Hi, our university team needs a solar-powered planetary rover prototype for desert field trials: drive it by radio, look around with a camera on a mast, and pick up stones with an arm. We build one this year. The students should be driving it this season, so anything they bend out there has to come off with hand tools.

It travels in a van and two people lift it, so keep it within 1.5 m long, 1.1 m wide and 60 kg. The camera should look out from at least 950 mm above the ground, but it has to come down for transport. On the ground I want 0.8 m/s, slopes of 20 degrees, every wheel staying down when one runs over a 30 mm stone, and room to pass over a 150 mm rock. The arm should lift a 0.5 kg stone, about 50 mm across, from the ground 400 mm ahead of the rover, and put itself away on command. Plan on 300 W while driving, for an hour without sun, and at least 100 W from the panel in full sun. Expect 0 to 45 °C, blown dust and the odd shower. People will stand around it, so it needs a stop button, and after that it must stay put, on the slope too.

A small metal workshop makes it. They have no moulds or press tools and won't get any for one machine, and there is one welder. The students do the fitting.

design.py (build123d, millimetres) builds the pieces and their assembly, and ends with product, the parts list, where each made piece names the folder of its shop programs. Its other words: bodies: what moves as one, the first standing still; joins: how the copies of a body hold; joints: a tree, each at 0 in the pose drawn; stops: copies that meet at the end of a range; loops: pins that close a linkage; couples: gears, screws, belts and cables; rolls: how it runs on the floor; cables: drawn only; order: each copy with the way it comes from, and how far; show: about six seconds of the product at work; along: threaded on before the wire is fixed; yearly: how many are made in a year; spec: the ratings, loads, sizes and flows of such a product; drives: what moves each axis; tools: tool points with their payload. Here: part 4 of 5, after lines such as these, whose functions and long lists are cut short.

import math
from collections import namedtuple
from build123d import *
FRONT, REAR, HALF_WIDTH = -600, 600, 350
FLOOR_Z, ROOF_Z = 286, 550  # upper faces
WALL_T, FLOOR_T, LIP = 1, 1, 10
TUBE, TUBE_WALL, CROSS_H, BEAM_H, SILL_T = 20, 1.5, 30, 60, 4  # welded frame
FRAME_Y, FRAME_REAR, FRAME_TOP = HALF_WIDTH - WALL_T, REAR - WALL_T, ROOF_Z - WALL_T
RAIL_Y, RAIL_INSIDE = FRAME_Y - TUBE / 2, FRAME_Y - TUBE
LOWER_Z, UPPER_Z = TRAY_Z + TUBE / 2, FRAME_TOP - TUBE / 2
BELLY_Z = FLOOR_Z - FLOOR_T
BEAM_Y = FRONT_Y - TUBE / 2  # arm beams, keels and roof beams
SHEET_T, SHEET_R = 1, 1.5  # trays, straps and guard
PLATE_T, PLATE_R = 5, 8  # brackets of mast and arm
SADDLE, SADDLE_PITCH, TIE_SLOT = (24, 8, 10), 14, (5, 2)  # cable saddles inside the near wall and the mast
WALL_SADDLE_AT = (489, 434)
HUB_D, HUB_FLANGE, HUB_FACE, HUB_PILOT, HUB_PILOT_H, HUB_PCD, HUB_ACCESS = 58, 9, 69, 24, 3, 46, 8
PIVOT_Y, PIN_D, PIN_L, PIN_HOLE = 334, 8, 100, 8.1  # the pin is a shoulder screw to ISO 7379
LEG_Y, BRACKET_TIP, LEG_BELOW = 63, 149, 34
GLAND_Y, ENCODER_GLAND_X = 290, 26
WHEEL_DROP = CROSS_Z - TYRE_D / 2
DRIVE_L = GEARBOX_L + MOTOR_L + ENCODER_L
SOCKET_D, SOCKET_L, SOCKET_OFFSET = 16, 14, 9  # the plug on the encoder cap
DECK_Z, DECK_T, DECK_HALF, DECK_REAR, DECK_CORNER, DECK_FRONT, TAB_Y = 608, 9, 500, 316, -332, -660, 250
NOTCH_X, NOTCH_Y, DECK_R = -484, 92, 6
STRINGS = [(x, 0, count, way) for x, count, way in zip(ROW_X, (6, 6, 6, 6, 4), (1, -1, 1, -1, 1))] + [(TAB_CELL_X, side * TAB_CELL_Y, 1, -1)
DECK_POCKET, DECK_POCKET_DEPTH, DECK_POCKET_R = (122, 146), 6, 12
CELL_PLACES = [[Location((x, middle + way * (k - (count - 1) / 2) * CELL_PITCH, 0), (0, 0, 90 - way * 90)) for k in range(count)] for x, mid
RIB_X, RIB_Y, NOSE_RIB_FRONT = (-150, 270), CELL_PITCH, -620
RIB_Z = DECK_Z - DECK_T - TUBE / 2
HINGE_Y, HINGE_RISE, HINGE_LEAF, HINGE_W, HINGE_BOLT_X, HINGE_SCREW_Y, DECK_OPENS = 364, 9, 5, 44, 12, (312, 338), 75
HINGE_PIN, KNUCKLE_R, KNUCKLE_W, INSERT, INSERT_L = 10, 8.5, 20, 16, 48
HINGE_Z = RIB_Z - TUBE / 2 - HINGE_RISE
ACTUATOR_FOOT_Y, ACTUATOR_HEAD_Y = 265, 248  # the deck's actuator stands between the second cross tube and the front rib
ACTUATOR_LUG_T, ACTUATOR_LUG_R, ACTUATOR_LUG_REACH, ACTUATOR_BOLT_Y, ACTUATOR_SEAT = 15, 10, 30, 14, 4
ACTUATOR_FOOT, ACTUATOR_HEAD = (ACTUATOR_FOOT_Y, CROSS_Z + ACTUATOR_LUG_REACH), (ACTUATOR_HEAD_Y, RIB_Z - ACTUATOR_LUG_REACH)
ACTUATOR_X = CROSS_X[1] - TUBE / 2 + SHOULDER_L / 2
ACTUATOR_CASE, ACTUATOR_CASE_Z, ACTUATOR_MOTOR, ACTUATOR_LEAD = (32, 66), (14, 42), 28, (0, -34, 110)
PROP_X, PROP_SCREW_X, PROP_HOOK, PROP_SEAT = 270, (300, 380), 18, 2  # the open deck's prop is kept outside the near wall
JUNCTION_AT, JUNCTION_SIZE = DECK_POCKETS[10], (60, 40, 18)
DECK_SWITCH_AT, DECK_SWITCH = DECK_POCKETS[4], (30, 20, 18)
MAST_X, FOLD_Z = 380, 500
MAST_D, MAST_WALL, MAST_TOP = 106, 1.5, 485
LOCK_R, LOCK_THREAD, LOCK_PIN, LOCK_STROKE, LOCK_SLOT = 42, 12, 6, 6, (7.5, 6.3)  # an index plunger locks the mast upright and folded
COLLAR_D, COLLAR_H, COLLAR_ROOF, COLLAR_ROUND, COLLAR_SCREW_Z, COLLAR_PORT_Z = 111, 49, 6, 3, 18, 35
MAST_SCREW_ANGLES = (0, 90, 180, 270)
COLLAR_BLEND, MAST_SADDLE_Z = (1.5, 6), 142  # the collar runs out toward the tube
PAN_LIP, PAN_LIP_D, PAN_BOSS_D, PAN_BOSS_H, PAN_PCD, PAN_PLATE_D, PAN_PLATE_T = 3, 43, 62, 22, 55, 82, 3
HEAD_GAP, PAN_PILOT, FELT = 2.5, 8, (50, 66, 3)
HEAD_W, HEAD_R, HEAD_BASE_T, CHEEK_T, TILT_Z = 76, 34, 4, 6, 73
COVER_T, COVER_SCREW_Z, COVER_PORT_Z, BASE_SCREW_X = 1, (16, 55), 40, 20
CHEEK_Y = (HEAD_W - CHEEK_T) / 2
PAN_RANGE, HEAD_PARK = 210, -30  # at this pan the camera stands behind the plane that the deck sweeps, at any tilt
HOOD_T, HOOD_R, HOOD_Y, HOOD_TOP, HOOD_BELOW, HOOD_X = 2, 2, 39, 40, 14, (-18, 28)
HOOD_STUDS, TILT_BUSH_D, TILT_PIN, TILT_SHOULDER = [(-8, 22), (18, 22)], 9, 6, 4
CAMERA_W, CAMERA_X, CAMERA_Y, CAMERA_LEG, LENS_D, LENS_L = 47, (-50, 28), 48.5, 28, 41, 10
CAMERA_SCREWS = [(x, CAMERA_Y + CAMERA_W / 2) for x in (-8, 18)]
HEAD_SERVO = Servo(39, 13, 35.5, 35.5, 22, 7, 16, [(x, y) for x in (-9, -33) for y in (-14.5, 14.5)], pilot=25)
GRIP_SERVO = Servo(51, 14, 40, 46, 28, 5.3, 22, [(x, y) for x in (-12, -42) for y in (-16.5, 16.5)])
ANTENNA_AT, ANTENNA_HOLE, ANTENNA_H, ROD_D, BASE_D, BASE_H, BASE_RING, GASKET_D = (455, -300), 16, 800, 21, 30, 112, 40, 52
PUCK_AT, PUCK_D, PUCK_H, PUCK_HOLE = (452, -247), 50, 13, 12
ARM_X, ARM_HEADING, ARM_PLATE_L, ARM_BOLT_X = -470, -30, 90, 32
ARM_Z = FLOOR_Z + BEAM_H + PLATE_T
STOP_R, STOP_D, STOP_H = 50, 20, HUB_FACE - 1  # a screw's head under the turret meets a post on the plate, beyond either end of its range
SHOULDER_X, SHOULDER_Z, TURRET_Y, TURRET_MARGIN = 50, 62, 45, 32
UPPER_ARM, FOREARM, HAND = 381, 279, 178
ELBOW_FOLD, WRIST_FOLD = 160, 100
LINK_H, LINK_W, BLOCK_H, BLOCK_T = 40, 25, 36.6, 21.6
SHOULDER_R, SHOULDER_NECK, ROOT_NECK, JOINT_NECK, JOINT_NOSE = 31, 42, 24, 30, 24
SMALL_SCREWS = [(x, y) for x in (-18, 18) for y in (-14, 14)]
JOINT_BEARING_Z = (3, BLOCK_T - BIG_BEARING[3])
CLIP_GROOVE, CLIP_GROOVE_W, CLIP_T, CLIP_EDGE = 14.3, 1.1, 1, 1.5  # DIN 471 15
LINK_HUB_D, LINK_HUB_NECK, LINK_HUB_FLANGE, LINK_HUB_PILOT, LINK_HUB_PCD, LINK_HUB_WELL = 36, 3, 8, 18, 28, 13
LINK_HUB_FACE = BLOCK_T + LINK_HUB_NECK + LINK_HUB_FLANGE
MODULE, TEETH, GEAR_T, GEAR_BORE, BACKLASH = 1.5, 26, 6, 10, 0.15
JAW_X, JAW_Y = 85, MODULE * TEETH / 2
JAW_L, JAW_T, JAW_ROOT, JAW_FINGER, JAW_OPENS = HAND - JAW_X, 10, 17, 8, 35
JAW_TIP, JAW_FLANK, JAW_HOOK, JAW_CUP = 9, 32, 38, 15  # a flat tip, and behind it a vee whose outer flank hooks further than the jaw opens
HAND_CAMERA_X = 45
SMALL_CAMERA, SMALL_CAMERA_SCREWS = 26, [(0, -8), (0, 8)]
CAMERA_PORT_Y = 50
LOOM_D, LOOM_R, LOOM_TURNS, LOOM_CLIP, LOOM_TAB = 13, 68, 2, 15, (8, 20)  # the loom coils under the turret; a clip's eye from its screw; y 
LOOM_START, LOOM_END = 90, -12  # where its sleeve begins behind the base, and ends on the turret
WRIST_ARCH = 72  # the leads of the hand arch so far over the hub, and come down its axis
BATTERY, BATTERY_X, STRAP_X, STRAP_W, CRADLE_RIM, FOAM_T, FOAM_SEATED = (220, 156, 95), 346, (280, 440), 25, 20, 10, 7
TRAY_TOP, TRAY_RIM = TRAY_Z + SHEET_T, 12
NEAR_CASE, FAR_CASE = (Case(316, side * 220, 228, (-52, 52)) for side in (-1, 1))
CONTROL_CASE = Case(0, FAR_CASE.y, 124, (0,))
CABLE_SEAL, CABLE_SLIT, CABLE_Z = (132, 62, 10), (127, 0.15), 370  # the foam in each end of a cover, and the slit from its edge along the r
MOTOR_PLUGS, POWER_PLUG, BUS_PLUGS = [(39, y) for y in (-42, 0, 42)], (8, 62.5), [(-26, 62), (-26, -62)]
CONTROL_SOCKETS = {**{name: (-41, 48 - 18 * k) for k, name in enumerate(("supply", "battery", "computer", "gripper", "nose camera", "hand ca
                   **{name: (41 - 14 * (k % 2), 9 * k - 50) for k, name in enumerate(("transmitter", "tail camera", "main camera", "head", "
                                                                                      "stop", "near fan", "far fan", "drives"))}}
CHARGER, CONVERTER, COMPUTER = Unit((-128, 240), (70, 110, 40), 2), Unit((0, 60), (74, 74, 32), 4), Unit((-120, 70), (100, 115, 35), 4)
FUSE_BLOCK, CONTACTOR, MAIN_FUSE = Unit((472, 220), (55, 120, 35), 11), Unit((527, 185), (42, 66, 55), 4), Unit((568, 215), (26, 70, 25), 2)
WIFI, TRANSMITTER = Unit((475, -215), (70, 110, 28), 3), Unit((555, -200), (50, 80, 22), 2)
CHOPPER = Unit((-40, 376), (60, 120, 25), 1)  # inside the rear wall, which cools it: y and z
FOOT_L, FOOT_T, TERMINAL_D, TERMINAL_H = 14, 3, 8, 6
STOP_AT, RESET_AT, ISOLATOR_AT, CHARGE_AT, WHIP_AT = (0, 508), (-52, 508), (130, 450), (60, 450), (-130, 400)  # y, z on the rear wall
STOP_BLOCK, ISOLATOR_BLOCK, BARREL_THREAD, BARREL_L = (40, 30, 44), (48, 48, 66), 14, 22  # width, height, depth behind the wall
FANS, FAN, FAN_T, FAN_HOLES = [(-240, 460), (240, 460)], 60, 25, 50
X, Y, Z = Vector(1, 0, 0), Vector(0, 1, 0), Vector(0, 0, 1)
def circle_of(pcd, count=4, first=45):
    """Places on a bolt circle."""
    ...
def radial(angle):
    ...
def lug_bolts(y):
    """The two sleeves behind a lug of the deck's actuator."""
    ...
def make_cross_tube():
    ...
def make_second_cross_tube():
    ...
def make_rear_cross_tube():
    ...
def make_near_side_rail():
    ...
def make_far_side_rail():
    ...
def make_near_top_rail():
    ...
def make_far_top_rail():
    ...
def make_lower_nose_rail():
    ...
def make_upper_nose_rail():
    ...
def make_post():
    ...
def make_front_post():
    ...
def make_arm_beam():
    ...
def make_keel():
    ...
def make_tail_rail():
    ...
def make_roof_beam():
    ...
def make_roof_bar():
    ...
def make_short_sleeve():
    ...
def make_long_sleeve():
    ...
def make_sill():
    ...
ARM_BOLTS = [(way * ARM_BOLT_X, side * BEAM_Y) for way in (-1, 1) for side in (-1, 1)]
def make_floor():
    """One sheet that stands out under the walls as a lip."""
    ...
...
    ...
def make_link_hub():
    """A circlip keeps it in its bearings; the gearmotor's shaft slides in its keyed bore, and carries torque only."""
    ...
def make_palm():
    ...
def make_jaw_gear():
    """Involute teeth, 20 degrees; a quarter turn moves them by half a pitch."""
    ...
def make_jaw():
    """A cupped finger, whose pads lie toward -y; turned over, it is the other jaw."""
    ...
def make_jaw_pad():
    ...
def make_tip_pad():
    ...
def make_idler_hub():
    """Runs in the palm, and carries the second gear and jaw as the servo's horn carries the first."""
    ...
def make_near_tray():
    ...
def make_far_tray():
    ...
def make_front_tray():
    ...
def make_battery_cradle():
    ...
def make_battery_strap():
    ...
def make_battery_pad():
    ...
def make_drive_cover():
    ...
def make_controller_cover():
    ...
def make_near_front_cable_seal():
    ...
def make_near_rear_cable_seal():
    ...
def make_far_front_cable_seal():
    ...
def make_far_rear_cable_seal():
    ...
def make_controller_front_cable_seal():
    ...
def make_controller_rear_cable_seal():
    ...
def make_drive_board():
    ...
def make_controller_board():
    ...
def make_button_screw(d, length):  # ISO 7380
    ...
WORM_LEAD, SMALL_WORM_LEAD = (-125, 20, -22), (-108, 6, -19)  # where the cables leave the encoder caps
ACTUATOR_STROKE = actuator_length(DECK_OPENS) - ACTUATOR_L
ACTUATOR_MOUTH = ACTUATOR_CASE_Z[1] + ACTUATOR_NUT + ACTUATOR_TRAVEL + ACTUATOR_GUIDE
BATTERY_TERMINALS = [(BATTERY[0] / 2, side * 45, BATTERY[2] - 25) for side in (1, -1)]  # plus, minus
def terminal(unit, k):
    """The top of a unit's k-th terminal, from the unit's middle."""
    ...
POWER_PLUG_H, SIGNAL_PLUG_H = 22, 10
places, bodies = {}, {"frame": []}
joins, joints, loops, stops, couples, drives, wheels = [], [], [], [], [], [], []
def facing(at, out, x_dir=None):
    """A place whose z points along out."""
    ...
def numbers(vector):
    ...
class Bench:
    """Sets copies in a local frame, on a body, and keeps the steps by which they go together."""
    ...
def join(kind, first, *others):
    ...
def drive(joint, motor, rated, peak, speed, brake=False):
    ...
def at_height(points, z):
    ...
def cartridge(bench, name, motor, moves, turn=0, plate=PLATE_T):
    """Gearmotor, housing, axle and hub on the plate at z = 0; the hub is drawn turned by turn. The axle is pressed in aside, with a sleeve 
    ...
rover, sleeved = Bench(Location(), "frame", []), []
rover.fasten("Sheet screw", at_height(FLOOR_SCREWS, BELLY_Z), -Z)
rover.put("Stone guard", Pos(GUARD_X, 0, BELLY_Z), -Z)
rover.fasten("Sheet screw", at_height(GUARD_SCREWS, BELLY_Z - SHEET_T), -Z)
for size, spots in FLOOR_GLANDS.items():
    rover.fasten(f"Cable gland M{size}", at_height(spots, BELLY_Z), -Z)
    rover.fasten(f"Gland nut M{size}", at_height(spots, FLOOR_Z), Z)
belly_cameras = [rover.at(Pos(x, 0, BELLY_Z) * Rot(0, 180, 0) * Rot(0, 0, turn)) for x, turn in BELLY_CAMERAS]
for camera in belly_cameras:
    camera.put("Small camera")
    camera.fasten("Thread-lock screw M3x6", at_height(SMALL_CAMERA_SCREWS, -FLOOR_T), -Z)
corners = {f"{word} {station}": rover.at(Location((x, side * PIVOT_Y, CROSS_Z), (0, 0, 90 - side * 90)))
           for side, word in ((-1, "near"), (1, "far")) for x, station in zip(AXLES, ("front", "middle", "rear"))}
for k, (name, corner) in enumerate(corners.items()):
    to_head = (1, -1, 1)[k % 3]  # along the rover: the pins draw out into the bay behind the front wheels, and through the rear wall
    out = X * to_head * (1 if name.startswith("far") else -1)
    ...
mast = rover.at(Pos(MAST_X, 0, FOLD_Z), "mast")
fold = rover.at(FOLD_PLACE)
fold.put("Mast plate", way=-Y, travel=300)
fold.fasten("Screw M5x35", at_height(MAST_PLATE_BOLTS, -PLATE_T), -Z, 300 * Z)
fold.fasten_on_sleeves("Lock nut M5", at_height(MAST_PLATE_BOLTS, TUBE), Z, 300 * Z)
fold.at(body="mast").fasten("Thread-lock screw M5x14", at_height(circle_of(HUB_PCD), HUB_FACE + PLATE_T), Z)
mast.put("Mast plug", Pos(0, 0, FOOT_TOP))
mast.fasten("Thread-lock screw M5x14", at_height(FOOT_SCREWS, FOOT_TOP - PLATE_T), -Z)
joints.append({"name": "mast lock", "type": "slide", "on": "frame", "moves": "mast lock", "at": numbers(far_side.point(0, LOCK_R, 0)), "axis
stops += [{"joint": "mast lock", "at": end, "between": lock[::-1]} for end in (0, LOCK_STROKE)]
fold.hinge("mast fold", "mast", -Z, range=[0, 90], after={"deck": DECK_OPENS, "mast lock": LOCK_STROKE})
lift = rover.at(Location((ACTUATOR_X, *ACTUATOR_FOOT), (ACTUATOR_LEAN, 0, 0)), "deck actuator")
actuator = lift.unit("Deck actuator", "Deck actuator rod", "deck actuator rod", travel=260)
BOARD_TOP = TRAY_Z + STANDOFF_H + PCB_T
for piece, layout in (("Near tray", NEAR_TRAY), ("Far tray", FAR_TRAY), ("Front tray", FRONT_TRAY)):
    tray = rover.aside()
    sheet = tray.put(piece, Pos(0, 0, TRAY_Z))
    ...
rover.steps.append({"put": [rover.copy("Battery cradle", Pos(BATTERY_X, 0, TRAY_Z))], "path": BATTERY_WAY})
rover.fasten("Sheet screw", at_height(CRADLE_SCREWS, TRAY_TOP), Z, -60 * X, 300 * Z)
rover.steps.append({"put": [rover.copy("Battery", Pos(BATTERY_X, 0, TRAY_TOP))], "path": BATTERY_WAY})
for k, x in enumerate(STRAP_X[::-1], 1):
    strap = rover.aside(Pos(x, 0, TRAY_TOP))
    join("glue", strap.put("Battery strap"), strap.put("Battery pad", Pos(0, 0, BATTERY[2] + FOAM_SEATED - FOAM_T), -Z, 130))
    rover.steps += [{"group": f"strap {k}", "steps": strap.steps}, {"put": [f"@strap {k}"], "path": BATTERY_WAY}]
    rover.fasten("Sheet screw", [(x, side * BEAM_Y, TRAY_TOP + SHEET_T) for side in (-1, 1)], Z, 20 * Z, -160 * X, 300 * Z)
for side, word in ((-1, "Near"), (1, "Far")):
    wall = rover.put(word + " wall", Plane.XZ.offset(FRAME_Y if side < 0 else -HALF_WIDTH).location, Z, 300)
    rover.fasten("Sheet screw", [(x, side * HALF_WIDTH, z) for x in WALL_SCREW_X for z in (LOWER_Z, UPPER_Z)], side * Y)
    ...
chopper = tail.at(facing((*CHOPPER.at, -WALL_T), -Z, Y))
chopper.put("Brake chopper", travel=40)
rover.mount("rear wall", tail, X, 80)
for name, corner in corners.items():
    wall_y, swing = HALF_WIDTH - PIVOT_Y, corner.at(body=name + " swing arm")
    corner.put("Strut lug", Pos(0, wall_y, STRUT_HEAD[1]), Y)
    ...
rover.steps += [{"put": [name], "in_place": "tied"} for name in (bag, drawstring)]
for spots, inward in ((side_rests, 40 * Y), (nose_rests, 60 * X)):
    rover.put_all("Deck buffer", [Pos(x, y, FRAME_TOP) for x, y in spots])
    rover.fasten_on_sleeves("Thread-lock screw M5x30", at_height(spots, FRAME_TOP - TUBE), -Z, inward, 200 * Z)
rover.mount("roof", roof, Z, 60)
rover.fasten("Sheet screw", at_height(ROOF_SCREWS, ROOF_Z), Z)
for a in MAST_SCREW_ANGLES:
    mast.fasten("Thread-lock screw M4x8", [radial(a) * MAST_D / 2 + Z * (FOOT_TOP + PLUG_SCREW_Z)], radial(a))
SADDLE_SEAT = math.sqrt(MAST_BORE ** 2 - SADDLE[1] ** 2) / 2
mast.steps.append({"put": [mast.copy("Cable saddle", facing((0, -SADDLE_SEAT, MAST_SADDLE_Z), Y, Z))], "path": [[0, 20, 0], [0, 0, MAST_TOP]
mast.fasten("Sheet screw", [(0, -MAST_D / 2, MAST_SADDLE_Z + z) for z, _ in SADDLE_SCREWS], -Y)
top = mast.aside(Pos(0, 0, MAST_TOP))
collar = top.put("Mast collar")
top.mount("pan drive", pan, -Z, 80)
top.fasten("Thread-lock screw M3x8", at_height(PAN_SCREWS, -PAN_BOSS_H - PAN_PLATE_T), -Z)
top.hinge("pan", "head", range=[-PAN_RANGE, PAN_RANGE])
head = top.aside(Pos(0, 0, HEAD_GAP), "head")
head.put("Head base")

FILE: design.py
near_cheek = Plane((0, CHEEK_T - HEAD_W / 2, TILT_Z), x_dir=X, z_dir=-Y).location
head.put("Near cheek", near_cheek)
head.put("Far cheek", Plane((0, HEAD_W / 2 - CHEEK_T, TILT_Z), x_dir=-X, z_dir=Y).location)
head.fasten("Thread-lock screw M3x10", at_height(BASE_SCREWS, 0), -Z)
top.mount("head frame", head, Z, 40)
head = top.at(Pos(0, 0, HEAD_GAP), "head")
head.fasten("Thread-lock screw M3x30", at_height(circle_of(HEAD_SERVO.pcd), HEAD_BASE_T), Z)
drive("tilt", head.at(near_cheek).unit("Head servo", "Head servo horn", "hood", Rot(0, 0, 90), way=-Z, travel=20), 1, 2.5, 60)
head.steps[-1] = {"put": head.steps[-1]["put"], "path": [[0, 12, 0], [0, 0, 100]]}
head.at(near_cheek).fasten("Thread-lock countersunk screw M3x10", at_height(TILT_SERVO_SCREWS, CHEEK_T), Z)
cover = head.put("Head cover", travel=120)
for way in (-1, 1):
    head.fasten("Thread-lock screw M3x6", [(way * (HEAD_R + COVER_T), side * CHEEK_Y, z) for side in (-1, 1) for z in COVER_SCREW_Z], way * X)
join("press", cover, head.put("Cable bushing", facing((HEAD_R + COVER_T, 0, COVER_PORT_Z), X), X, 20))
hood = head.aside(Pos(0, 0, TILT_Z), "hood")
join("press", hood.put("Hood"), hood.put("Tilt bush", facing((0, HOOD_Y, 0), Y), -Y, 20), *hood.put_all("Clinch stud", [facing((x, HOOD_Y, z), Y) for x, z in HOOD_STUDS], -Y, 20))
head.mount("hood", hood, Z, 70)
hood = head.at(Pos(0, 0, TILT_Z), "hood")
head.put("Thread-lock shoulder screw 6x4", facing((0, HEAD_W / 2, TILT_Z), Y), Y, 25)
hood.fasten("Thread-lock screw M3x6", [(x, -HOOD_Y - HOOD_T, z) for x, z in circle_of(HEAD_SERVO.pcd)], -Y)

hood.put("Camera bracket", way=Y)
hood.fasten("Lock nut M3", [(x, HOOD_Y + 2 * HOOD_T, z) for x, z in HOOD_STUDS], Y)
CAMERA_PLACE = facing((CAMERA_X[0], CAMERA_Y + CAMERA_W / 2, HOOD_TOP - HOOD_T - CAMERA_W / 2), -X, -Y)
hood.unit("Main camera", "Camera lens", "hood", CAMERA_PLACE, way=Y)
hood.fasten("Thread-lock screw M3x8", at_height(CAMERA_SCREWS, HOOD_TOP), Z)
head.at(Pos(0, 0, TILT_Z)).hinge("tilt", "hood", Y, range=[-60, 60])
mast.mount("periscope head", top, Z, 100)
top = mast.at(Pos(0, 0, MAST_TOP))
for a in MAST_SCREW_ANGLES:
    top.fasten("Sheet screw", [radial(a) * COLLAR_D / 2 - Z * COLLAR_SCREW_Z], radial(a))
join("press", collar, top.put("Cable bushing", facing((COLLAR_D / 2, 0, -COLLAR_PORT_Z), X), X, 20))

# Arm, from its base outward. In the frames of its links z is the joint's axis and x runs along the link.
ARM_PLACE = Location((ARM_X, 0, ARM_Z), (0, 0, 180))
DEPLOYED = {"deck": DECK_OPENS, "shoulder": 90, "arm base": -150}
base = rover.aside(ARM_PLACE)
base.put("Arm plate")
base.put("Stop post", Pos(-STOP_R, 0))
base.fasten("Thread-lock screw M6x16", [(-STOP_R, 0, -PLATE_T)], -Z)
drive("arm base", cartridge(base, "arm base", "Worm motor", "turret", ARM_HEADING - 180), 20, 30, 25, brake=True)
base.hinge("arm base", "turret", range=[-300, 0], after={"deck": DECK_OPENS, "shoulder": 90})
rover.mount("arm base", base, Z, 300)
LOOM_BOLT = (-ARM_BOLT_X, -BEAM_Y)
rover.at(ARM_PLACE).put("Loom clip", Location((*LOOM_BOLT, 0), (0, 0, -90)), travel=30)
rover.at(ARM_PLACE).fasten("Cap screw M5x80", [(*at, SHEET_T * (at == LOOM_BOLT)) for at in ARM_BOLTS], Z)
rover.at(ARM_PLACE).fasten_on_sleeves("Lock nut M5", at_height(ARM_BOLTS, BELLY_Z - ARM_Z), -Z)
turret = rover.at(Location((ARM_X, 0, ARM_Z + HUB_FACE), (0, 0, ARM_HEADING)), "turret")
arm = turret.aside()
arm.put("Turret")
arm.fasten("Cap screw M5x12", [(STOP_R, 0, 0)], -Z)
arm.fasten("Lock nut M5", [(STOP_R, 0, PLATE_T)], Z)
arm.put("Loom clip", Pos(*LOOM_SCREW, PLATE_T), travel=20)
arm.fasten("Thread-lock screw M5x6", [(*LOOM_SCREW, PLATE_T + SHEET_T)], Z)
shoulder = arm.at(SHOULDER_PLANE.location)
drive("shoulder", cartridge(shoulder, "shoulder", "Worm motor", "upper arm"), 20, 30, 20, brake=True)
shoulder.hinge("shoulder", "upper arm", range=[-30, 90], after={"deck": DECK_OPENS, "arm base": -150, "elbow": -130})


def link(bench, root, tube, neck, length):
    """Root block, tube and joint block; gives the bench of the joint at its end, whose z = 0 is the gearmotor's face."""
    bench.put(tube, Pos(0, 0, BLOCK_T / 2))
    bench.put(root, way=-X)
    end = bench.at(Pos(length, 0, BLOCK_T) * Rot(180, 0, 0) if root == "Shoulder block" else Pos(length, 0, 0))
    block = end.put("Joint block", way=X)
    for side in (-1, 1):
        bench.fasten("Thread-lock screw M4x8", [(x, side * LINK_H / 2, BLOCK_T / 2) for x in link_screws(neck, length)], side * Y)
    return end, block


def small_joint(end, block, name, moves, turn, **more):
    rotor = end.at(Rot(0, 0, turn), moves)
    back = end.unit("Bearing 6902 outer ring", "Bearing 6902 inner ring", moves, Pos(0, 0, JOINT_BEARING_Z[0]), way=-Z, travel=25)
    rotor.put("Joint spacer", travel=25)
    front = end.unit("Bearing 6902 outer ring", "Bearing 6902 inner ring", moves, Pos(0, 0, JOINT_BEARING_Z[1]), travel=25)
    hub = rotor.put("Link hub")
    join("press", block, back[0], front[0])
    join("press", hub, back[1], front[1])
    join("snap", hub, rotor.put("Circlip", Pos(0, 0, JOINT_BEARING_Z[0] - CLIP_T), -Z, 15))
    motor = end.unit("Small worm motor", "Small worm motor shaft", moves, turn=turn, way=-Z)
    end.fasten("Thread-lock screw M4x30", at_height(SMALL_SCREWS, BLOCK_T), Z)
    end.hinge(name, moves, **more)
    drive(name, motor, 8, 12, 30, brake=True)
    return rotor


upper_arm = shoulder.aside(Pos(0, 0, HUB_FACE), "upper arm")
elbow, elbow_block = link(upper_arm, "Shoulder block", "Upper arm tube", SHOULDER_NECK, UPPER_ARM)
elbow_hub = small_joint(elbow, elbow_block, "elbow", "forearm", ELBOW_FOLD, range=[-ELBOW_FOLD, 0], after=DEPLOYED)
forearm = elbow_hub.aside(Pos(0, 0, LINK_HUB_FACE))
wrist, wrist_block = link(forearm, "Root block", "Forearm tube", ROOT_NECK, FOREARM)
wrist_hub = small_joint(wrist, wrist_block, "wrist", "hand", WRIST_FOLD, range=[-WRIST_FOLD - 90, 0], after={**DEPLOYED, "elbow": -120})
hand = wrist_hub.aside(Pos(0, 0, LINK_HUB_FACE))
hand.put("Palm")
grip = hand.at(Plane((JAW_X, JAW_Y, PLATE_T), x_dir=X, z_dir=-Z).location)
drive("gripper", grip.unit("Gripper servo", "Gripper servo horn", "driven jaw", way=-Z), 3.3, 4.8, 60)  # its peak is set to the 3 A of its plug
idle = grip.at(Pos(0, 2 * JAW_Y, 0))
idle.at(body="idle jaw").put("Idler hub", way=-Z, travel=50)
hand_camera = hand.at(Pos(HAND_CAMERA_X, -JAW_Y, PLATE_T))
hand_camera.put("Small camera")
hand.fasten("Thread-lock countersunk screw M3x10", at_height(GRIP_SERVO_SCREWS + HAND_CAMERA_SCREWS, 0), -Z)
gears = []
for side, pivot, body in ((1, grip, "driven jaw"), (-1, idle, "idle jaw")):
    jaw = pivot.at(Pos(0, 0, GRIP_SERVO.horn_h), body)
    gears.append(jaw.put("Jaw gear", Rot(0, 0, 45 - side * 45), travel=30))
    finger = jaw.at(Pos(0, 0, GEAR_T + JAW_T / 2) * Rot(90 + side * 90, 0, 0))
    padded = finger.aside()
    pads = [("Jaw pad", (JAW_KNEE + JAW_VALLEY) / 2, -JAW_HOOK), ("Jaw pad", (JAW_VALLEY + JAW_HEEL) / 2, JAW_CUP), ("Tip pad", JAW_KNEE + X * JAW_TIP / 2, 0)]
    join("glue", padded.put("Jaw"), *[padded.put(pad, facing(at, radial(lean - 90)), radial(lean - 90), 8) for pad, at, lean in pads])
    jaw.mount(body, padded, Z, 30)
    jaw.fasten("Thread-lock screw M3x20", at_height(circle_of(GRIP_SERVO.pcd), GEAR_T + JAW_T), Z)
grip.hinge("gripper", "driven jaw", -Z, range=[0, JAW_OPENS], after={"deck": DECK_OPENS})
idle.hinge("idle jaw", "idle jaw", range=[0, JAW_OPENS])
couples.append({"follows": "idle jaw", "drive": "gripper", "ratio": 1, "between": gears[::-1]})
wrist_hub.mount("hand", hand, Z, 60)
wrist_hub.fasten("Thread-lock screw M4x12", at_height(circle_of(LINK_HUB_PCD), LINK_HUB_FACE + PLATE_T), Z)
elbow_hub.mount("forearm", forearm, Z, 80)
elbow_hub.fasten("Thread-lock screw M4x30", at_height(circle_of(LINK_HUB_PCD), LINK_HUB_FACE + BLOCK_T), Z)
turret.mount("turret", arm, Z, 300)
turret.fasten("Thread-lock screw M5x14", at_height(circle_of(HUB_PCD), PLATE_T), Z)
shoulder_hub = Bench(shoulder.frame, "upper arm", rover.steps)
rover.steps += [{"group": "upper arm", "steps": upper_arm.steps}, {"put": ["@upper arm"], "path": [numbers(shoulder_hub.way(Z) * 12), [0, 0, 300]]}]
shoulder_hub.fasten("Thread-lock screw M5x30", at_height(circle_of(HUB_PCD), HUB_FACE + BLOCK_T), Z)

# Solar deck: it turns on two hinges on the far side. Its actuator lifts it to let arm and mast out or in, and draws it down on four buffers.
deck = rover.aside(body="deck")
panel = deck.put("Deck", Pos(0, 0, DECK_Z))
for number, string in enumerate(CELL_PLACES, 1):  # each string is soldered aside, with its back open to the iron
    row, before = deck.aside(Pos(0, 0, DECK_Z)) if string[1:] else deck.at(Pos(0, 0, DECK_Z)), []
    for place in string:
        cell, tabbing = row.unit("Solar cell", "Cell tabbing", "deck", place, travel=20)
        join("solder", cell, tabbing, *before)
        join("glue", panel, cell)
        before = [tabbing]
    if string[1:]:
        deck.mount(f"string {number}", row, Z, 20)
join("glue", panel, deck.put("Front film", Pos(0, 0, DECK_Z), travel=20))  # laminated in a vacuum bag
ladder = deck.aside()
ribs = [ladder.put(piece, Pos(x, 0, RIB_Z), -Z) for piece, x in zip(("Front rib", "Deck rib"), RIB_X)]
stringers = {piece: ladder.put_all(piece, [Pos(0, side * RIB_Y, RIB_Z) for side in (-1, 1)], -Z) for piece in ("Middle rib", "Nose rib")}
join("weld", ribs[0], *stringers["Middle rib"], *stringers["Nose rib"])
join("weld", ribs[1], *stringers["Middle rib"])
front_rib = ladder.at(Pos(RIB_X[0], 0, RIB_Z))
join("glue", ribs[0], *front_rib.put_all("Short sleeve", [facing(hole.at, hole.along) for hole in lug_bolts(ACTUATOR_HEAD_Y)], X, TUBE + 5))
UPPER_LUG = facing((RIB_X[0] - TUBE / 2 - ACTUATOR_LUG_T, *ACTUATOR_HEAD), -X, Y)
ladder.put("Actuator lug", UPPER_LUG, -X, 20)
ladder.at(UPPER_LUG).fasten_on_sleeves("Thread-lock screw M5x30", at_height(ACTUATOR_BOLTS, -ACTUATOR_LUG_T - TUBE), -Z)
deck.mount("deck frame", ladder, -Z, 80)
join("glue", panel, *ribs, *stringers["Middle rib"], *stringers["Nose rib"])  # elastic polyurethane
POCKET_TOP = DECK_Z - DECK_T + DECK_POCKET_DEPTH
join("glue", panel, deck.put("Junction box", Pos(*JUNCTION_AT, POCKET_TOP), -Z), deck.put("Deck switch", Pos(*DECK_SWITCH_AT, POCKET_TOP), -Z))
leaves = []
for x, rib in zip(RIB_X, ribs):
    join("glue", rib, deck.put("Rib insert", Pos(x, 0, RIB_Z - TUBE / 2 + TUBE_WALL), Y, INSERT_L + 10))
    leaves.append(deck.at(body="frame").unit("Fixed hinge leaf", "Moving hinge leaf", "deck", Pos(x, HINGE_Y, HINGE_Z), way=-Z))
    deck.fasten("Thread-lock screw M5x14", [(x, y, HINGE_Z + HINGE_RISE - HINGE_LEAF) for y in HINGE_SCREW_Y], -Z)
rover.mount("deck", deck, Z, 100)
HINGE_BOLTS = [x + way * HINGE_BOLT_X for x in RIB_X for way in (-1, 1)]
rover.fasten("Screw M5x35", [(x, HALF_WIDTH + HINGE_LEAF, UPPER_Z) for x in HINGE_BOLTS], Y)
for bolts, inward in ((HINGE_BOLTS[:2], 80 * X), (HINGE_BOLTS[2:], -80 * X)):
    rover.fasten_on_sleeves("Lock nut M5", [(x, RAIL_INSIDE, UPPER_Z) for x in bolts], -Y, inward, 25 * Z, 200 * Y)
rover.at(UPPER_LUG, "deck").put("Thread-lock shoulder screw 8x20", Pos(0, 0, -ACTUATOR_SEAT), travel=36)  # without power, a long key takes it out through the gap under the deck
rover.put("Deck prop", Plane.XZ.offset(HALF_WIDTH).location * Pos(PROP_X, UPPER_Z + PROP_PIN.X), -Y, 40)
rover.fasten("Sheet screw", [(x, -HALF_WIDTH - PROP_SEAT, UPPER_Z) for x in PROP_SCREW_X], -Y)
rover.at(Pos(0, HINGE_Y, HINGE_Z)).hinge("deck", "deck", -X, range=[0, DECK_OPENS], after={"pan": HEAD_PARK}, holds_by=actuator)
rover.at(Pos(ACTUATOR_X, *ACTUATOR_FOOT)).hinge("deck actuator eye", "deck actuator", X)
joints.append({"name": "deck actuator", "type": "slide", "on": "deck actuator", "moves": "deck actuator rod", "at": numbers(lift.point(0, 0, ACTUATOR_MOUTH)), "axis": numbers(lift.way(Z)),
               "range": [0, round(ACTUATOR_STROKE, 2)]})
loops.append({"between": ["deck actuator rod", "deck"], "at": [ACTUATOR_X, *ACTUATOR_HEAD], "axis": [1, 0, 0]})
stops += [{"joint": "deck", "at": 0, "between": [ribs[0], "Deck buffer-1"]}, {"joint": "deck", "at": DECK_OPENS, "between": actuator[::-1]}]
drive("deck actuator", actuator, 600, 750, 8, brake=True)  # on the slope the open deck's weight asks 155 N, and a wind of 10 m/s another 380 N


RED, BLACK, GREY, TAN = "red rubber", "black rubber", "grey rubber", "#b9a684 rubber"
BEND, LOOSE_BEND = 3.6, 20  # a cable's bend radius, in diameters


def via(bench, *points):
    return [(bench.body, bench.point(*at)) for at in points]


def cable(d, finish, corners, loose=()):
    """Runs straight from corner to corner, with a bend at each, and a wide one where it hangs loose."""
    ways = [(b - a).normalized() for (_, a), (_, b) in zip(corners, corners[1:])]
    room = [(b - a).length / (1 + (0 < k < len(ways) - 1)) - 0.5 for k, ((_, a), (_, b)) in enumerate(zip(corners, corners[1:]))]
    points = [(*corners[0], ways[0])]
    for k, (body, at) in enumerate(corners[1:-1]):
        reach = min((LOOSE_BEND if (body, at) in loose else BEND) * d * math.tan(math.radians(ways[k].get_angle(ways[k + 1])) / 2), *room[k:k + 2])
        points += [(body, at - ways[k] * reach, ways[k]), (body, at + ways[k + 1] * reach, ways[k + 1])] if reach > 0.5 else [(body, at, ways[k])]
    points.append((*corners[-1], ways[-1]))
    return {"d": d, "finish": finish, "through": [[body, [round(v, 1) for v in at], numbers(way)] for body, at, way in points]}


def rise(start, z, *plan):
    """Up from start to the height z, and along places in plan."""
    return via(rover, start, *[(x, y, z) for x, y, *_ in (start, *plan)])


def drop(z, *plan):
    """Along places in plan at the height z, and down to the last of them."""
    return via(rover, *[(x, y, z) for x, y, *_ in plan], plan[-1])


def run(start, z, *plan):
    return rise(start, z) + drop(z, *plan)


def stud(unit, k):
    return Vector(*unit.at, TRAY_TOP) + terminal(unit, k)


def plug_top(case, board, at, height):
    return Vector(case.x + case.boards[board] + at[0], case.y + at[1], BOARD_TOP + height)


def leave(case, plug, way, lane):
    """From a plug up under its cover, and out through the seal at the nose end (way -1) or the tail end; lane is y from the cover's middle."""
    end, y = case.x + way * case.length / 2, case.y + lane
    return rise(plug, CABLE_Z, *[(end - way * 26, y)] * (abs(y - plug.Y) > 15), (end + way * 30, y))


def from_drive(case, board, at, way, lane=None):
    return leave(case, plug_top(case, board, at, SIGNAL_PLUG_H if at in BUS_PLUGS else POWER_PLUG_H), way, at[1] if lane is None else lane)


def from_control(name, aside=0):
    x, y = CONTROL_SOCKETS[name]
    return leave(CONTROL_CASE, plug_top(CONTROL_CASE, 0, (x, y + aside), POWER_PLUG_H if name in ("supply", "stop") else SIGNAL_PLUG_H), math.copysign(1, x), y + aside)


def along(z, *plan):
    return via(rover, *at_height(plan, z))


def panel(at, across=0, up=0, depth=ISOLATOR_BLOCK[2], ahead=30):
    """The last corner before a part on the rear wall, and its contact."""
    return via(rover, *[(REAR - depth - x, at[0] + across, at[1] + up) for x in (ahead, 0)])


def supply_cables():
    plus, minus = (Vector(BATTERY_X + x + TERMINAL_H, y, TRAY_TOP + z) for x, y, z in BATTERY_TERMINALS)
    near, far = ([from_drive(case, board, POWER_PLUG, 1, lane) for board, lane in enumerate((6, 50))] for case in (NEAR_CASE, FAR_CASE))
    return [
        cable(6.5, RED, via(rover, plus) + drop(plus.Z, (MAIN_FUSE.at[0], plus.Y), stud(MAIN_FUSE, 0))),
        cable(6.5, RED, rise(stud(MAIN_FUSE, 1), ISOLATOR_AT[1] - 5, (510, 215)) + panel(ISOLATOR_AT, 8, -5, ahead=45)),
        cable(6.5, RED, rise(stud(CONTACTOR, 2), 425) + panel(ISOLATOR_AT, -8, -8, ahead=70)),
        cable(6.5, RED, run(stud(CONTACTOR, 3), 405, stud(FUSE_BLOCK, 4))),
        cable(6.5, BLACK, via(rover, minus, minus + 40 * X) + drop(398, (502, 0), (502, 60), stud(FUSE_BLOCK, 0))),
        cable(3.5, RED, run(stud(CONTACTOR, 2) + 4 * X, 395, (545, 225), stud(FUSE_BLOCK, 6))),
        cable(7, BLACK, near[1] + drop(420, (500, -140), (500, 100), stud(FUSE_BLOCK, 2))),
        cable(7, BLACK, near[0] + drop(410, (514, -160), (514, 130), stud(FUSE_BLOCK, 3))),
        *[cable(7, BLACK, way[:-1] + along(CABLE_Z, (432, way[-1][1].Y)) + via(rover, stud(FUSE_BLOCK, k) + 3.5 * Z)) for way, k in zip(far, (5, 10))],
        cable(6, BLACK, run(stud(FUSE_BLOCK, 7), 400, (440, 303), (-82, 303), (-82, 130), stud(CONVERTER, 3))),
        cable(6, BLACK, run(stud(FUSE_BLOCK, 8), 409, (440, 310), (-95, 310), stud(CHARGER, 1))),
        cable(6, RED, rise(stud(FUSE_BLOCK, 1), 432, (480, CHARGE_AT[0])) + panel(CHARGE_AT, depth=BARREL_L, ahead=50)),
        cable(6, BLACK, rise(stud(FUSE_BLOCK, 9), 418, (520, 240), (532, 170), (532, 60)) + via(rover, chopper.point(*terminal(CHOPPER, 0) + 40 * Z), chopper.point(*terminal(CHOPPER, 0)))),
        cable(6, BLACK, rise(stud(CHARGER, 0), 425, (-60, 317), (420, 317)) + via(rover, (450, 260, 462)) + panel(ISOLATOR_AT, -8, 8, ahead=84)),
        cable(5, BLACK, from_control("supply") + drop(386, (-92, 150), stud(CONVERTER, 2))),
        cable(4, RED, from_control("battery") + drop(376, (-75, 140), stud(CONVERTER, 3) - 4 * X)),
        cable(4, BLACK, run(stud(CONVERTER, 1), 376, stud(COMPUTER, 2))),
        cable(4, BLACK, run(stud(CONVERTER, 0), 380, (40, -114), (470, -114), (505, -150), stud(WIFI, 2))),
    ]


def signal_cables():
    def to_tail(name, y, z, x):
        """Between the battery and the far drive boards."""
        return from_control(name) + along(z, (190, y), (x, y))

    def link(case, at, lane):
        start, end = (plug_top(case, board, at, SIGNAL_PLUG_H) for board in (0, 1))
        return run(start, CABLE_Z - 10, *[(x, case.y + lane) for x in (start.X + 20, end.X - 20) if lane != at[1]], end)

    ahead, behind = (via(camera, *[(0, y, SMALL_CAMERA / 2) for y in (SMALL_CAMERA / 2, CAMERA_PORT_Y)]) for camera in belly_cameras)
    bus = [from_control("computer") + drop(395, (-104, 170), stud(COMPUTER, 3)), from_control("drives") + from_drive(FAR_CASE, 0, BUS_PLUGS[0], -1, 50)[::-1], link(FAR_CASE, BUS_PLUGS[1], -62),
           from_drive(FAR_CASE, 1, BUS_PLUGS[0], 1, -21) + along(378, (484, 100), (484, -130)) + from_drive(NEAR_CASE, 1, BUS_PLUGS[0], 1, 31)[::-1], link(NEAR_CASE, BUS_PLUGS[1], -62)]
    return [cable(4, GREY, way) for way in bus] + [
        *[cable(2.2, finish, from_control("coil", 2.5 * k - 1.25) + along(362 + 3 * k, (190, 121), (490, 121)) + drop(404 - 4 * k, (521 + 12 * k, 121), stud(CONTACTOR, 1 - k))) for k, finish in enumerate((RED, BLACK))],
        cable(5, BLACK, to_tail("stop", 128, 376, 410) + via(rover, (450, 110, 460), (468, 40, 490)) + panel(STOP_AT, depth=STOP_BLOCK[2], ahead=60)),
        cable(3, BLACK, to_tail("reset", 114, 376, 415) + via(rover, (452, 100, 450), (462, 20, 476)) + panel(RESET_AT, depth=STOP_BLOCK[2], ahead=60)),
        cable(3, BLACK, to_tail("near fan", 121, 338, 530) + along(338, (530, -114)) + via(rover, (530, -114, FANS[0][1])) + panel(FANS[0], depth=WALL_T + FAN_T)),
        cable(3, BLACK, to_tail("far fan", 128, 348, 556) + via(rover, (556, 175, 430)) + panel(FANS[1], 0, 10, WALL_T + FAN_T)),
        cable(4, GREY, from_control("nose camera") + along(382, (-180, 60), (-300, 62)) + along(332, (-350, 62), (-540, 62)) + along(332, tuple(ahead[-1][1])[:2]) + ahead[::-1]),
        cable(4, GREY, to_tail("tail camera", 114, 352, 555) + along(352, tuple(behind[-1][1])[:2]) + behind[::-1]),
        cable(4, GREY, to_tail("transmitter", 107, 364, 540) + drop(364, (540, -150), stud(TRANSMITTER, 1))),
        cable(4, BLACK, rise(stud(TRANSMITTER, 0), WHIP_AT[1]) + panel(WHIP_AT, depth=12)),
        cable(5, GREY, run(stud(COMPUTER, 1), 393, (-60, 10), (25, -121), (438, -121), (438, -215), stud(WIFI, 1))),
        cable(5, BLACK, rise(stud(WIFI, 0), 390) + via(rover, *[(WALL_SADDLE_AT[0], SADDLE[2] + 2.5 - FRAME_Y, z) for z in (400, 460)], *[(*ANTENNA_AT, z) for z in (490, ROOF_Z - 22)])),
        cable(4, BLACK, run(stud(COMPUTER, 0), 402, (10, -128), (430, -128), (*PUCK_AT, ROOF_Z - 12))),
        cable(3, GREY, from_control("lock") + along(FOLD_Z - LOCK_R, (190, 104), (300, 90), (MAST_X - 7, 90))),
    ]


def wheel_cables():
    """From the plug on the encoder cap, up through the floor, and on to a drive board."""
    cap, port = LEG_Y - DRIVE_L, GLAND_Y - PIVOT_Y
    ways = {"near front": (from_drive(NEAR_CASE, 0, MOTOR_PLUGS[1], -1), along(CABLE_Z, (60, -GLAND_Y))), "near middle": (from_drive(NEAR_CASE, 0, MOTOR_PLUGS[0], -1)[:-1], along(CABLE_Z, (200, NEAR_CASE.y + MOTOR_PLUGS[0][1]))),
            "near rear": (from_drive(NEAR_CASE, 1, MOTOR_PLUGS[0], 1), []), "far front": (from_drive(FAR_CASE, 0, MOTOR_PLUGS[2], -1), along(388, (120, 316), (-190, 316))),
            "far middle": (from_drive(FAR_CASE, 1, MOTOR_PLUGS[1], -1, 21), []), "far rear": (from_drive(FAR_CASE, 1, MOTOR_PLUGS[2], 1), [])}
    for name, (inside, onward) in ways.items():
        corner, z = corners[name], SOCKET_OFFSET - WHEEL_DROP
        below = via(corner.at(body=name + " swing arm"), (0, cap - SOCKET_L, z), (0, cap - 66, z), (0, cap - 66, -95)) + via(corner, (0, port, -75))
        yield cable(7, BLACK, inside + onward + along((inside + onward)[-1][1].Z, tuple(below[-1][1])[:2]) + below[::-1])
    corner = corners["near middle"]
    slack = [(0, cap, -10), (0, cap - 16, -10), (30, cap - 16, 0), (30, 40, 10), (78, 46, 12), (136, 46, -86), (108, 46, -94), (62, 52, 2), (30, 46, 36)]  # its encoder lead hangs in a loop
    below = via(corner.at(Pos(0, 0, -WHEEL_DROP), "near middle swing arm"), *slack) + via(corner, (ENCODER_GLAND_X, port, -60))
    x, y = MOTOR_PLUGS[0]
    yield cable(3, TAN, from_drive(NEAR_CASE, 0, (x, y - 6), -1) + along(CABLE_Z + 10, tuple(below[-1][1])[:2]) + below[::-1])


def mast_cables():
    """They enter through the trunnion, climb inside the tube, and loop from the collar to the head; each loop is long enough to wind round it over the whole range of the pan."""
    def climb(start, x, z, lane):
        tied = SADDLE[2] + 3.5 - SADDLE_SEAT
        return start + along(FOLD_Z + z, (220, lane), (MAST_X + x, lane)) + via(mast, (x, z, z), (x, z, 75), *[(x, z + tied, MAST_SADDLE_Z + up) for up in (-20, 20)], (x, z, 260), (x, z, MAST_TOP - 130))

    servo_z, lead = -PAN_BOSS_H - PAN_PLATE_T - HEAD_SERVO.depth, fold.point(*WORM_LEAD) + PLATE_T * fold.way(-Z)
    camera, port = hood.at(Pos(CAMERA_X[1], CAMERA_Y + CAMERA_W / 2, HOOD_TOP - HOOD_T - CAMERA_W / 2)), -COLLAR_PORT_Z
    servo_loop = via(top, (HEAD_SERVO.front, 0, port - 3), (COLLAR_D / 2 + 16, 0, port - 3), (122, -8, -70), (138, -8, -28))
    servo_loop += via(head, (112, -8, -8), (70, -10, 0), (56, -2, COVER_PORT_Z), (HEAD_SERVO.width / 2, -2, COVER_PORT_Z))
    video = climb(from_control("main camera", 1.6), 2.2, -1.5, 118) + via(top, (26, -2, -80), (26, -2, port + 2), (COLLAR_D / 2 + 14, -2, port + 2))
    video_loop = via(top, (170, 2, port)) + via(camera, (142, -62, -40), (78, -45, -5), (25, 0, 0), (0, 0, 0))
    supply = climb(from_control("main camera", -1.6), 0, 2.5, 112) + via(top, (26, 2, -80), (26, 2, port + 2), (COLLAR_D / 2 + 14, 2, port + 2))
    supply_loop = via(top, (102, 22, port - 12), (84, 50, -120), (56, 80, -120), (58, 72, -60)) + via(head, (98, 20, 24)) + via(camera, (52, -32, -32), (22, -8, -12), (0, -8, -12))
    return [
        cable(6, BLACK, from_drive(NEAR_CASE, 1, MOTOR_PLUGS[2], 1) + via(rover, (460, -136, 436), (lead.X - 40, -136, 436), lead - 40 * X, lead)),
        cable(3.5, BLACK, climb(from_control("head"), -2.2, -1.5, 124) + via(top, (-2.2, -1.5, servo_z))),
        cable(3.5, BLACK, servo_loop),
        cable(3, GREY, video + video_loop, loose=video_loop),
        cable(3, BLACK, supply + supply_loop, loose=supply_loop[:5]),
    ]


def loom_coil():
    """A sleeved loom that holds its coil, between a clip on the arm plate and one on the turret. It is drawn wound tight, and opens to R110 as the base turns its 300 degrees."""
    eye = LOOM_D / 2 + SHEET_T
    steps = 4 * LOOM_TURNS + 1
    points = [("frame", Vector(ARM_X + x, BEAM_Y - LOOM_CLIP, ARM_Z + eye), -X) for x in (LOOM_START, ARM_BOLT_X - 6)]
    for k in range(1, steps - 1):
        at = Vector(ARM_X, 0, ARM_Z + eye + (HUB_FACE - 2 * eye - 4) * (k - 1) / (steps - 3)) + radial(90 + 90 * k) * LOOM_R
        points.append(("frame" if k <= LOOM_TURNS * 2 else "turret", at, radial(180 + 90 * k)))
    points.append(("turret", turret.point(0, LOOM_R, -eye - 2), turret.way(-X)))
    points += [("turret", turret.point(-LOOM_R, y, PLATE_T + eye), turret.way(-Y)) for y in (LOOM_TAB[0] + 6, LOOM_END)]
    return {"d": LOOM_D, "finish": BLACK, "through": [[body, [round(v, 1) for v in at], numbers(way)] for body, at, way in points]}

def arm_cables():
    """Five leads run to the loom, and from its end along the arm, where they cross each joint on its axis."""
    behind_plate, (lead_x, lead_y, lead_z), eye = Pos(0, 0, -PLATE_T), SMALL_WORM_LEAD, LOOM_D / 2 + SHEET_T
    lead = base.at(behind_plate).point(*WORM_LEAD)
    yield cable(6, BLACK, from_drive(NEAR_CASE, 0, MOTOR_PLUGS[2], -1) + along(lead.Z, (60, -110), (-230, -45), (-300, lead.Y)) + via(rover, lead))
    yield loom_coil()
    leads = {"shoulder": (6, from_drive(FAR_CASE, 0, MOTOR_PLUGS[1], -1)), "elbow": (5, from_drive(FAR_CASE, 0, MOTOR_PLUGS[0], -1)), "wrist": (5, from_drive(FAR_CASE, 1, MOTOR_PLUGS[0], -1, -21)),
             "gripper": (4, from_control("gripper")), "camera": (4, from_control("hand camera"))}
    for k, (name, (d, start)) in enumerate(leads.items()):
        s, core = 4.5 * (k - 2), radial(72 * k) * (LOOM_D - d) / 2  # its place among the leads, and in the loom
        entry = Vector(ARM_X + LOOM_START, BEAM_Y - LOOM_CLIP + core.X, ARM_Z + eye + core.Y)
        yield cable(d, BLACK, start + along(412 + 1.3 * s, *[(110, 140)] * (k < 3), (-170, 140)) + via(rover, entry + 50 * X, entry))
        outer, face = BLOCK_T + 12 + s, LINK_HUB_FACE + BLOCK_T + 10 + s
        way = via(turret, *[(core.X - LOOM_R, y, PLATE_T + eye + core.Y) for y in (LOOM_END, LOOM_END - 40 - s)])
        if name == "shoulder":
            yield cable(d, BLACK, way + via(turret, (-118, -36, 52)) + via(shoulder.at(behind_plate), Vector(WORM_LEAD) - 30 * X, WORM_LEAD))
            continue
        way += via(shoulder, (-SHOULDER_X - LOOM_R + s, -s, HUB_FACE + outer)) + via(upper_arm, (60, -s, outer))
        if name == "elbow":
            yield cable(d, BLACK, way + via(elbow, (lead_x - 60, lead_y, lead_z), SMALL_WORM_LEAD))
            continue
        way += via(upper_arm, (190, 28 + s, outer), (UPPER_ARM - 70 + s, 28 + s, outer - 5)) + via(elbow, (-60, -28 - s, face + 35 + s), (-s, -10, face + 42 + s)) + via(elbow_hub, (30, s, face))
        if name == "wrist":
            yield cable(d, BLACK, way + via(elbow_hub, (80, -30, face)) + via(wrist, (lead_x - 62, -30, lead_z), (lead_x - 30, lead_y, lead_z), SMALL_WORM_LEAD))
            continue
        end = Vector(JAW_X - GRIP_SERVO.back, JAW_Y, PLATE_T + 25) if name == "gripper" else Vector(HAND_CAMERA_X - SMALL_CAMERA / 2, -JAW_Y, PLATE_T + SMALL_CAMERA / 2)
        beside, crown = math.copysign(d / 2, end.Y), LINK_HUB_FACE + WRIST_ARCH  # the two lie side by side on the wrist's axis, and only twist there
        arch = via(wrist, (-130, s, face - LINK_HUB_FACE), (-70, beside, crown), (0, beside, crown))
        yield cable(d, BLACK, way + arch + via(hand, (0, beside, end.Z), end), loose=arch)


def solar_cables():
    """The strings lie in series. Both ends and a tap after each six cells go to the junction box, which has a diode across each six; its cable crosses on the hinges' axis.
    The leads of the deck's switch and actuator follow."""
    under, below_ribs, ends = DECK_Z - DECK_T - 7, RIB_Z - TUBE / 2 - 4, [string_ends(string) for string in STRINGS]
    box = Vector(*JUNCTION_AT, under)
    for (_, last), (first, _) in zip(ends, ends[1:]):
        round_notch = [(NOTCH_X + 14, last[1]), (NOTCH_X + 14, first[1])] * (last[0] == first[0])
        yield cable(2.5, BLACK, via(deck, (*last, DECK_Z), *at_height([last, *round_notch, first], under), (*first, DECK_Z)))
    leads = [(RED, ends[0][0], 15, []), (GREY, ends[1][0], 10, []), (GREY, ends[2][0], 5, []), (GREY, ends[3][0], -10, [(-120, 420)]),
             (GREY, ends[4][0], -5, [(-200, -380)]), (BLACK, ends[-1][1], -15, [(-420, -270), (-200, -365)])]
    for finish, start, shift, plan in leads:
        x, side, y = box.X + shift, math.copysign(1, start[1]), plan[-1][1] if plan else start[1] * 0.9
        crossing = [(x, -RIB_Y - 60, under), (x, -RIB_Y - 20, below_ribs), (x, RIB_Y + 15, below_ribs), (x, RIB_Y + 42, under)] * (side < 0)
        yield cable(2.5, finish, via(deck, (*start, DECK_Z), *at_height([start, *plan, (x, y)], under), *crossing, (x, box.Y + side * JUNCTION_SIZE[1] / 2, under)))
    way = via(deck, box + JUNCTION_SIZE[0] / 2 * X, (120, box.Y, under), (120, HINGE_Y, HINGE_Z)) + via(rover, (220, HINGE_Y, HINGE_Z), (220, 300, HINGE_Z), (220, 300, 490), (470, 160, 480))
    yield cable(6, BLACK, way + panel(ISOLATOR_AT, 8, 8))
    x, y = DECK_SWITCH_AT
    way = via(deck, (x, y + DECK_SWITCH[1] / 2, under), (x, HINGE_Y - 40, under), (x, HINGE_Y + 6, HINGE_Z)) + via(rover, (90, HINGE_Y + 6, HINGE_Z), (90, 290, HINGE_Z), (125, 260, 420))
    yield cable(3, GREY, from_control("deck") + way[::-1])
    way = from_drive(NEAR_CASE, 1, MOTOR_PLUGS[1], -1, 21) + along(CABLE_Z, (60, -118)) + along(384, (-205, -30), (-225, 90)) + via(rover, (ACTUATOR_X - 20, 130, 480))
    yield cable(5, BLACK, way + via(lift, Vector(ACTUATOR_LEAD) + 45 * Z, ACTUATOR_LEAD))


# Rails
#   Battery, LiFePO4 25.6 V 16 Ah with its own protection: 10 mm2 through the 60 A main fuse and the isolator to the contactor and the fuse block.
#   Drive rail, 25.6 V 58 A at peak: contactor, four 25 A fuses, 2 x 2.5 mm2 soldered into an XT60 plug (30 A, cups for 4 mm2) at each drive board. Two wheels and an arm axis take 20 A of one board.
#     A brake chopper hangs on it behind a 20 A fuse, on 2 x 1.5 mm2: above 30.5 V its 2.2 ohms take up to 420 W, and 100 W for good, against the 80 W that a slope of 20 degrees gives back.
#   Brake rail, 25.6 V 1.4 A: from the battery at the converter's input, 2 x 0.75 mm2, through a resetting fuse and the brake relay on the controller board, and along the drive bus (4 x 0.34 mm2).
#     It meets the drive rail nowhere behind the contactor, so motors that run on cannot feed it.
#   Logic rail, 12 V 10 A: 7.5 A fuse ahead of the contactor, converter; feeds computer, Wi-Fi unit and controller board (8 A at most, 4 x 0.75 mm2).
#     On that board each camera, the video transmitter and the fans have a resetting fuse of their own.
#   Stop rail, 12 V 6.3 A: from the controller board through the stop button and the holding relay; feeds the three servos and the coils of contactor and brake relay.
#   Solar, 15 V 10 A: thirty cells in series, junction box, the isolator's second pole, charger, 7.5 A fuse, battery.
#   Mains charger, 29.2 V 8 A: socket in the rear wall, 2 x 1.5 mm2, 10 A fuse ahead of the contactor; it charges with the isolator on and the stop button down.
#   5 V 0.5 A: a regulator on each board, for its logic and the encoders.
# Motors: each has two half-bridges, a Hall current sensor by which the board holds it to its peak torque (wheel 9 A, large worm 2 A, small worm and deck actuator 1 A), and an eight-core cable for motor, brake and encoder.
#   Each board has one brake output, 24 V 0.5 A, from the brake rail: without that rail the springs shut all six brakes, 20 N m at each wheel against 4 N m on a slope of 20 degrees.
#   The worm drives lock themselves; their encoders give the absolute angle as a pulse width, so that a stop loses no position.
#   Near front board: near middle wheel, near front wheel, arm base. Near rear board: near rear wheel, deck actuator, mast fold.
#   Far front board: elbow, shoulder, far front wheel. Far rear board: wrist, far middle wheel, far rear wheel.
#   Pan, tilt and gripper servos have their own drivers and encoders: four-core bus cables from the controller board, 12 V 3 A.
# Sensors: four cameras, with coaxial cable and supply cores from their plugs at the controller board's video switch; GPS on the computer; battery voltage on the controller board.
#   The deck switch and the lock's contact have an input each. The mast folds only with both shut (deck open, pin out); with the deck down the arm keeps to the nose and the notch.
#   The deck moves only with the wheels braked and the head parked at -30 degrees by the pan servo's encoder, where the camera is clear of it; its screw locks itself, so no hand can swing it.
#   It shuts until the actuator's encoder shows the deck on its buffers and its current a pull of 200 N; further up a wind may ask 380 N, which must not stop it.
# Stop: the button opens the stop rail, so that the servos lose their supply, the contactor drops the drive rail and the brake relay the brake rail, whatever a program does.
#   The holding relay drops with them, and only the reset button picks it up again. The controller board reads the stop rail, cancels its commands, and also switches both coils. Both fans hang on the board's fan output.
# A cable of several cores ends here on one stud or contact, and ties and terminal boots are left out
cables = [*supply_cables(), *signal_cables(), *wheel_cables(), *mast_cables(), *arm_cables(), *solar_cables()]


def copies(piece, shape):
    return [shape.moved(place) for place in places[piece]]


if __name__ == "__main__":
    assembly = Compound(children=[
        *copies("Cross tube", make_cross_tube()),  # Cross tube
        *copies("Second cross tube", make_second_cross_tube()),  # Second cross tube
        *copies("Rear cross tube", make_rear_cross_tube()),  # Rear cross tube
        *copies("Near side rail", make_near_side_rail()),  # Near side rail
        *copies("Far side rail", make_far_side_rail()),  # Far side rail
        *copies("Near top rail", make_near_top_rail()),  # Near top rail
        *copies("Far top rail", make_far_top_rail()),  # Far top rail
        *copies("Lower nose rail", make_lower_nose_rail()),  # Lower nose rail
        *copies("Upper nose rail", make_upper_nose_rail()),  # Upper nose rail
        *copies("Post", make_post()),  # Post
        *copies("Front post", make_front_post()),  # Front post
        *copies("Arm beam", make_arm_beam()),  # Arm beam
        *copies("Keel", make_keel()),  # Keel
        *copies("Tail rail", make_tail_rail()),  # Tail rail
        *copies("Roof beam", make_roof_beam()),  # Roof beam
        *copies("Roof bar", make_roof_bar()),  # Roof bar
        *copies("Sill", make_sill()),  # Sill
        *copies("Short sleeve", make_short_sleeve()),  # Short sleeve
        *copies("Long sleeve", make_long_sleeve()),  # Long sleeve
        *copies("Deck rib", make_deck_rib()),  # Deck rib
        *copies("Front rib", make_front_rib()),  # Front rib
        *copies("Nose rib", make_nose_rib()),  # Nose rib
        *copies("Middle rib", make_middle_rib()),  # Middle rib
        *copies("Mast tube", make_mast_tube()),  # Mast tube
        *copies("Upper arm tube", make_upper_arm_tube()),  # Upper arm tube
        *copies("Forearm tube", make_forearm_tube()),  # Forearm tube
        *copies("Floor", make_floor()),  # Floor
        *copies("Near wall", make_near_wall()),  # Near wall
        *copies("Far wall", make_far_wall()),  # Far wall
        *copies("Nose wall", make_nose_wall()),  # Nose wall
        *copies("Nose strip", make_nose_strip()),  # Nose strip
        *copies("Side strip", make_side_strip()),  # Side strip
        *copies("Post cover", make_post_cover()),  # Post cover
        *copies("Rear wall", make_rear_wall()),  # Rear wall
        *copies("Roof", make_roof()),  # Roof
        *copies("Stone guard", make_stone_guard()),  # Stone guard
        *copies("Wheel bracket", make_wheel_bracket()),  # Wheel bracket
        *copies("Mast plate", make_mast_plate()),  # Mast plate
        *copies("Mast foot", make_mast_foot()),  # Mast foot
        *copies("Pan plate", make_pan_plate()),  # Pan plate
        *copies("Head cover", make_head_cover()),  # Head cover
        *copies("Hood", make_hood()),  # Hood
        *copies("Camera bracket", make_camera_bracket()),  # Camera bracket
        *copies("Arm plate", make_arm_plate()),  # Arm plate
        *copies("Turret", make_turret()),  # Turret
        *copies("Near tray", make_near_tray()),  # Near tray
        *copies("Far tray", make_far_tray()),  # Far tray
        *copies("Front tray", make_front_tray()),  # Front tray
        *copies("Antenna doubler", make_antenna_doubler()),  # Antenna doubler
        *copies("Mast hanger", make_mast_hanger()),  # Mast hanger
        *copies("Battery cradle", make_battery_cradle()),  # Battery cradle
        *copies("Battery strap", make_battery_strap()),  # Battery strap
        *copies("Deck prop", make_deck_prop()),  # Deck prop
        *copies("Swing arm", make_swing_arm()),  # Swing arm
        *copies("Strut lug", make_strut_lug()),  # Strut lug
        *copies("Bearing housing", make_bearing_housing()),  # Bearing housing
        *copies("Actuator lug", make_actuator_lug()),  # Actuator lug
        *copies("Rib insert", make_rib_insert()),  # Rib insert
        *copies("Stop post", make_stop_post()),  # Stop post
        *copies("Mast plug", make_mast_plug()),  # Mast plug
        *copies("Mast collar", make_mast_collar()),  # Mast collar
        *copies("Pan hub", make_pan_hub()),  # Pan hub
        *copies("Head base", make_head_base()),  # Head base
        *copies("Near cheek", make_near_cheek()),  # Near cheek
        *copies("Far cheek", make_far_cheek()),  # Far cheek
        *copies("Shoulder block", make_shoulder_block()),  # Shoulder block
        *copies("Root block", make_root_block()),  # Root block
        *copies("Joint block", make_joint_block()),  # Joint block
        *copies("Palm", make_palm()),  # Palm
        *copies("Jaw", make_jaw()),  # Jaw
        *copies("Hub", make_hub()),  # Hub
        *copies("Link hub", make_link_hub()),  # Link hub
        *copies("Axle", make_axle()),  # Axle
        *copies("Bearing spacer", make_bearing_spacer()),  # Bearing spacer
        *copies("Joint spacer", make_joint_spacer()),  # Joint spacer
        *copies("Head sleeve", make_head_sleeve()),  # Head sleeve
        *copies("Tip sleeve", make_tip_sleeve()),  # Tip sleeve
        *copies("Swing bush", make_swing_bush()),  # Swing bush
        *copies("Tilt bush", make_tilt_bush()),  # Tilt bush
        *copies("Jaw pad", make_jaw_pad()),  # Jaw pad
        *copies("Tip pad", make_tip_pad()),  # Tip pad
        *copies("Mast apron", make_mast_apron()),  # Mast apron
        *copies("Deck", make_deck()),  # Deck
        *copies("Dust ring", make_dust_ring()),  # Dust ring
        *copies("Battery pad", make_battery_pad()),  # Battery pad
        *copies("Jaw gear", make_jaw_gear()),  # Jaw gear
        *copies("Idler hub", make_idler_hub()),  # Idler hub
        *copies("Trunnion", make_trunnion()),  # Trunnion
        *copies("Drive board", make_drive_board()),  # Drive board
        *copies("Controller board", make_controller_board()),  # Controller board
        *copies("Drive cover", make_drive_cover()),  # Drive cover
        *copies("Controller cover", make_controller_cover()),  # Controller cover
        *copies("Near front cable seal", make_near_front_cable_seal()),  # Near front cable seal
        *copies("Near rear cable seal", make_near_rear_cable_seal()),  # Near rear cable seal
        *copies("Far front cable seal", make_far_front_cable_seal()),  # Far front cable seal
        *copies("Far rear cable seal", make_far_rear_cable_seal()),  # Far rear cable seal
        *copies("Controller front cable seal", make_controller_front_cable_seal()),  # Controller front cable seal
        *copies("Controller rear cable seal", make_controller_rear_cable_seal()),  # Controller rear cable seal
        *copies("Thread-lock screw M3x6", make_button_screw(3, 6)),  # Thread-lock screw M3x6
        *copies("Thread-lock screw M3x8", make_button_screw(3, 8)),  # Thread-lock screw M3x8
        *copies("Thread-lock screw M3x10", make_button_screw(3, 10)),  # Thread-lock screw M3x10
        *copies("Thread-lock screw M3x20", make_button_screw(3, 20)),  # Thread-lock screw M3x20
        *copies("Thread-lock screw M3x30", make_button_screw(3, 30)),  # Thread-lock screw M3x30
        *copies("Thread-lock screw M4x8", make_button_screw(4, 8)),  # Thread-lock screw M4x8
        *copies("Thread-lock screw M4x12", make_button_screw(4, 12)),  # Thread-lock screw M4x12
        *copies("Thread-lock screw M4x30", make_button_screw(4, 30)),  # Thread-lock screw M4x30
        *copies("Thread-lock screw M5x6", make_button_screw(5, 6)),  # Thread-lock screw M5x6
        *copies("Thread-lock screw M5x14", make_button_screw(5, 14)),  # Thread-lock screw M5x14
        *copies("Thread-lock screw M5x30", make_button_screw(5, 30)),  # Thread-lock screw M5x30
        *copies("Thread-lock screw M6x12", make_button_screw(6, 12)),  # Thread-lock screw M6x12
        *copies("Thread-lock screw M6x16", make_button_screw(6, 16)),  # Thread-lock screw M6x16
        *copies("Screw M4x12", make_button_screw(4, 12)),  # Screw M4x12
        *copies("Screw M4x35", make_button_screw(4, 35)),  # Screw M4x35
        *copies("Screw M5x35", make_button_screw(5, 35)),  # Screw M5x35
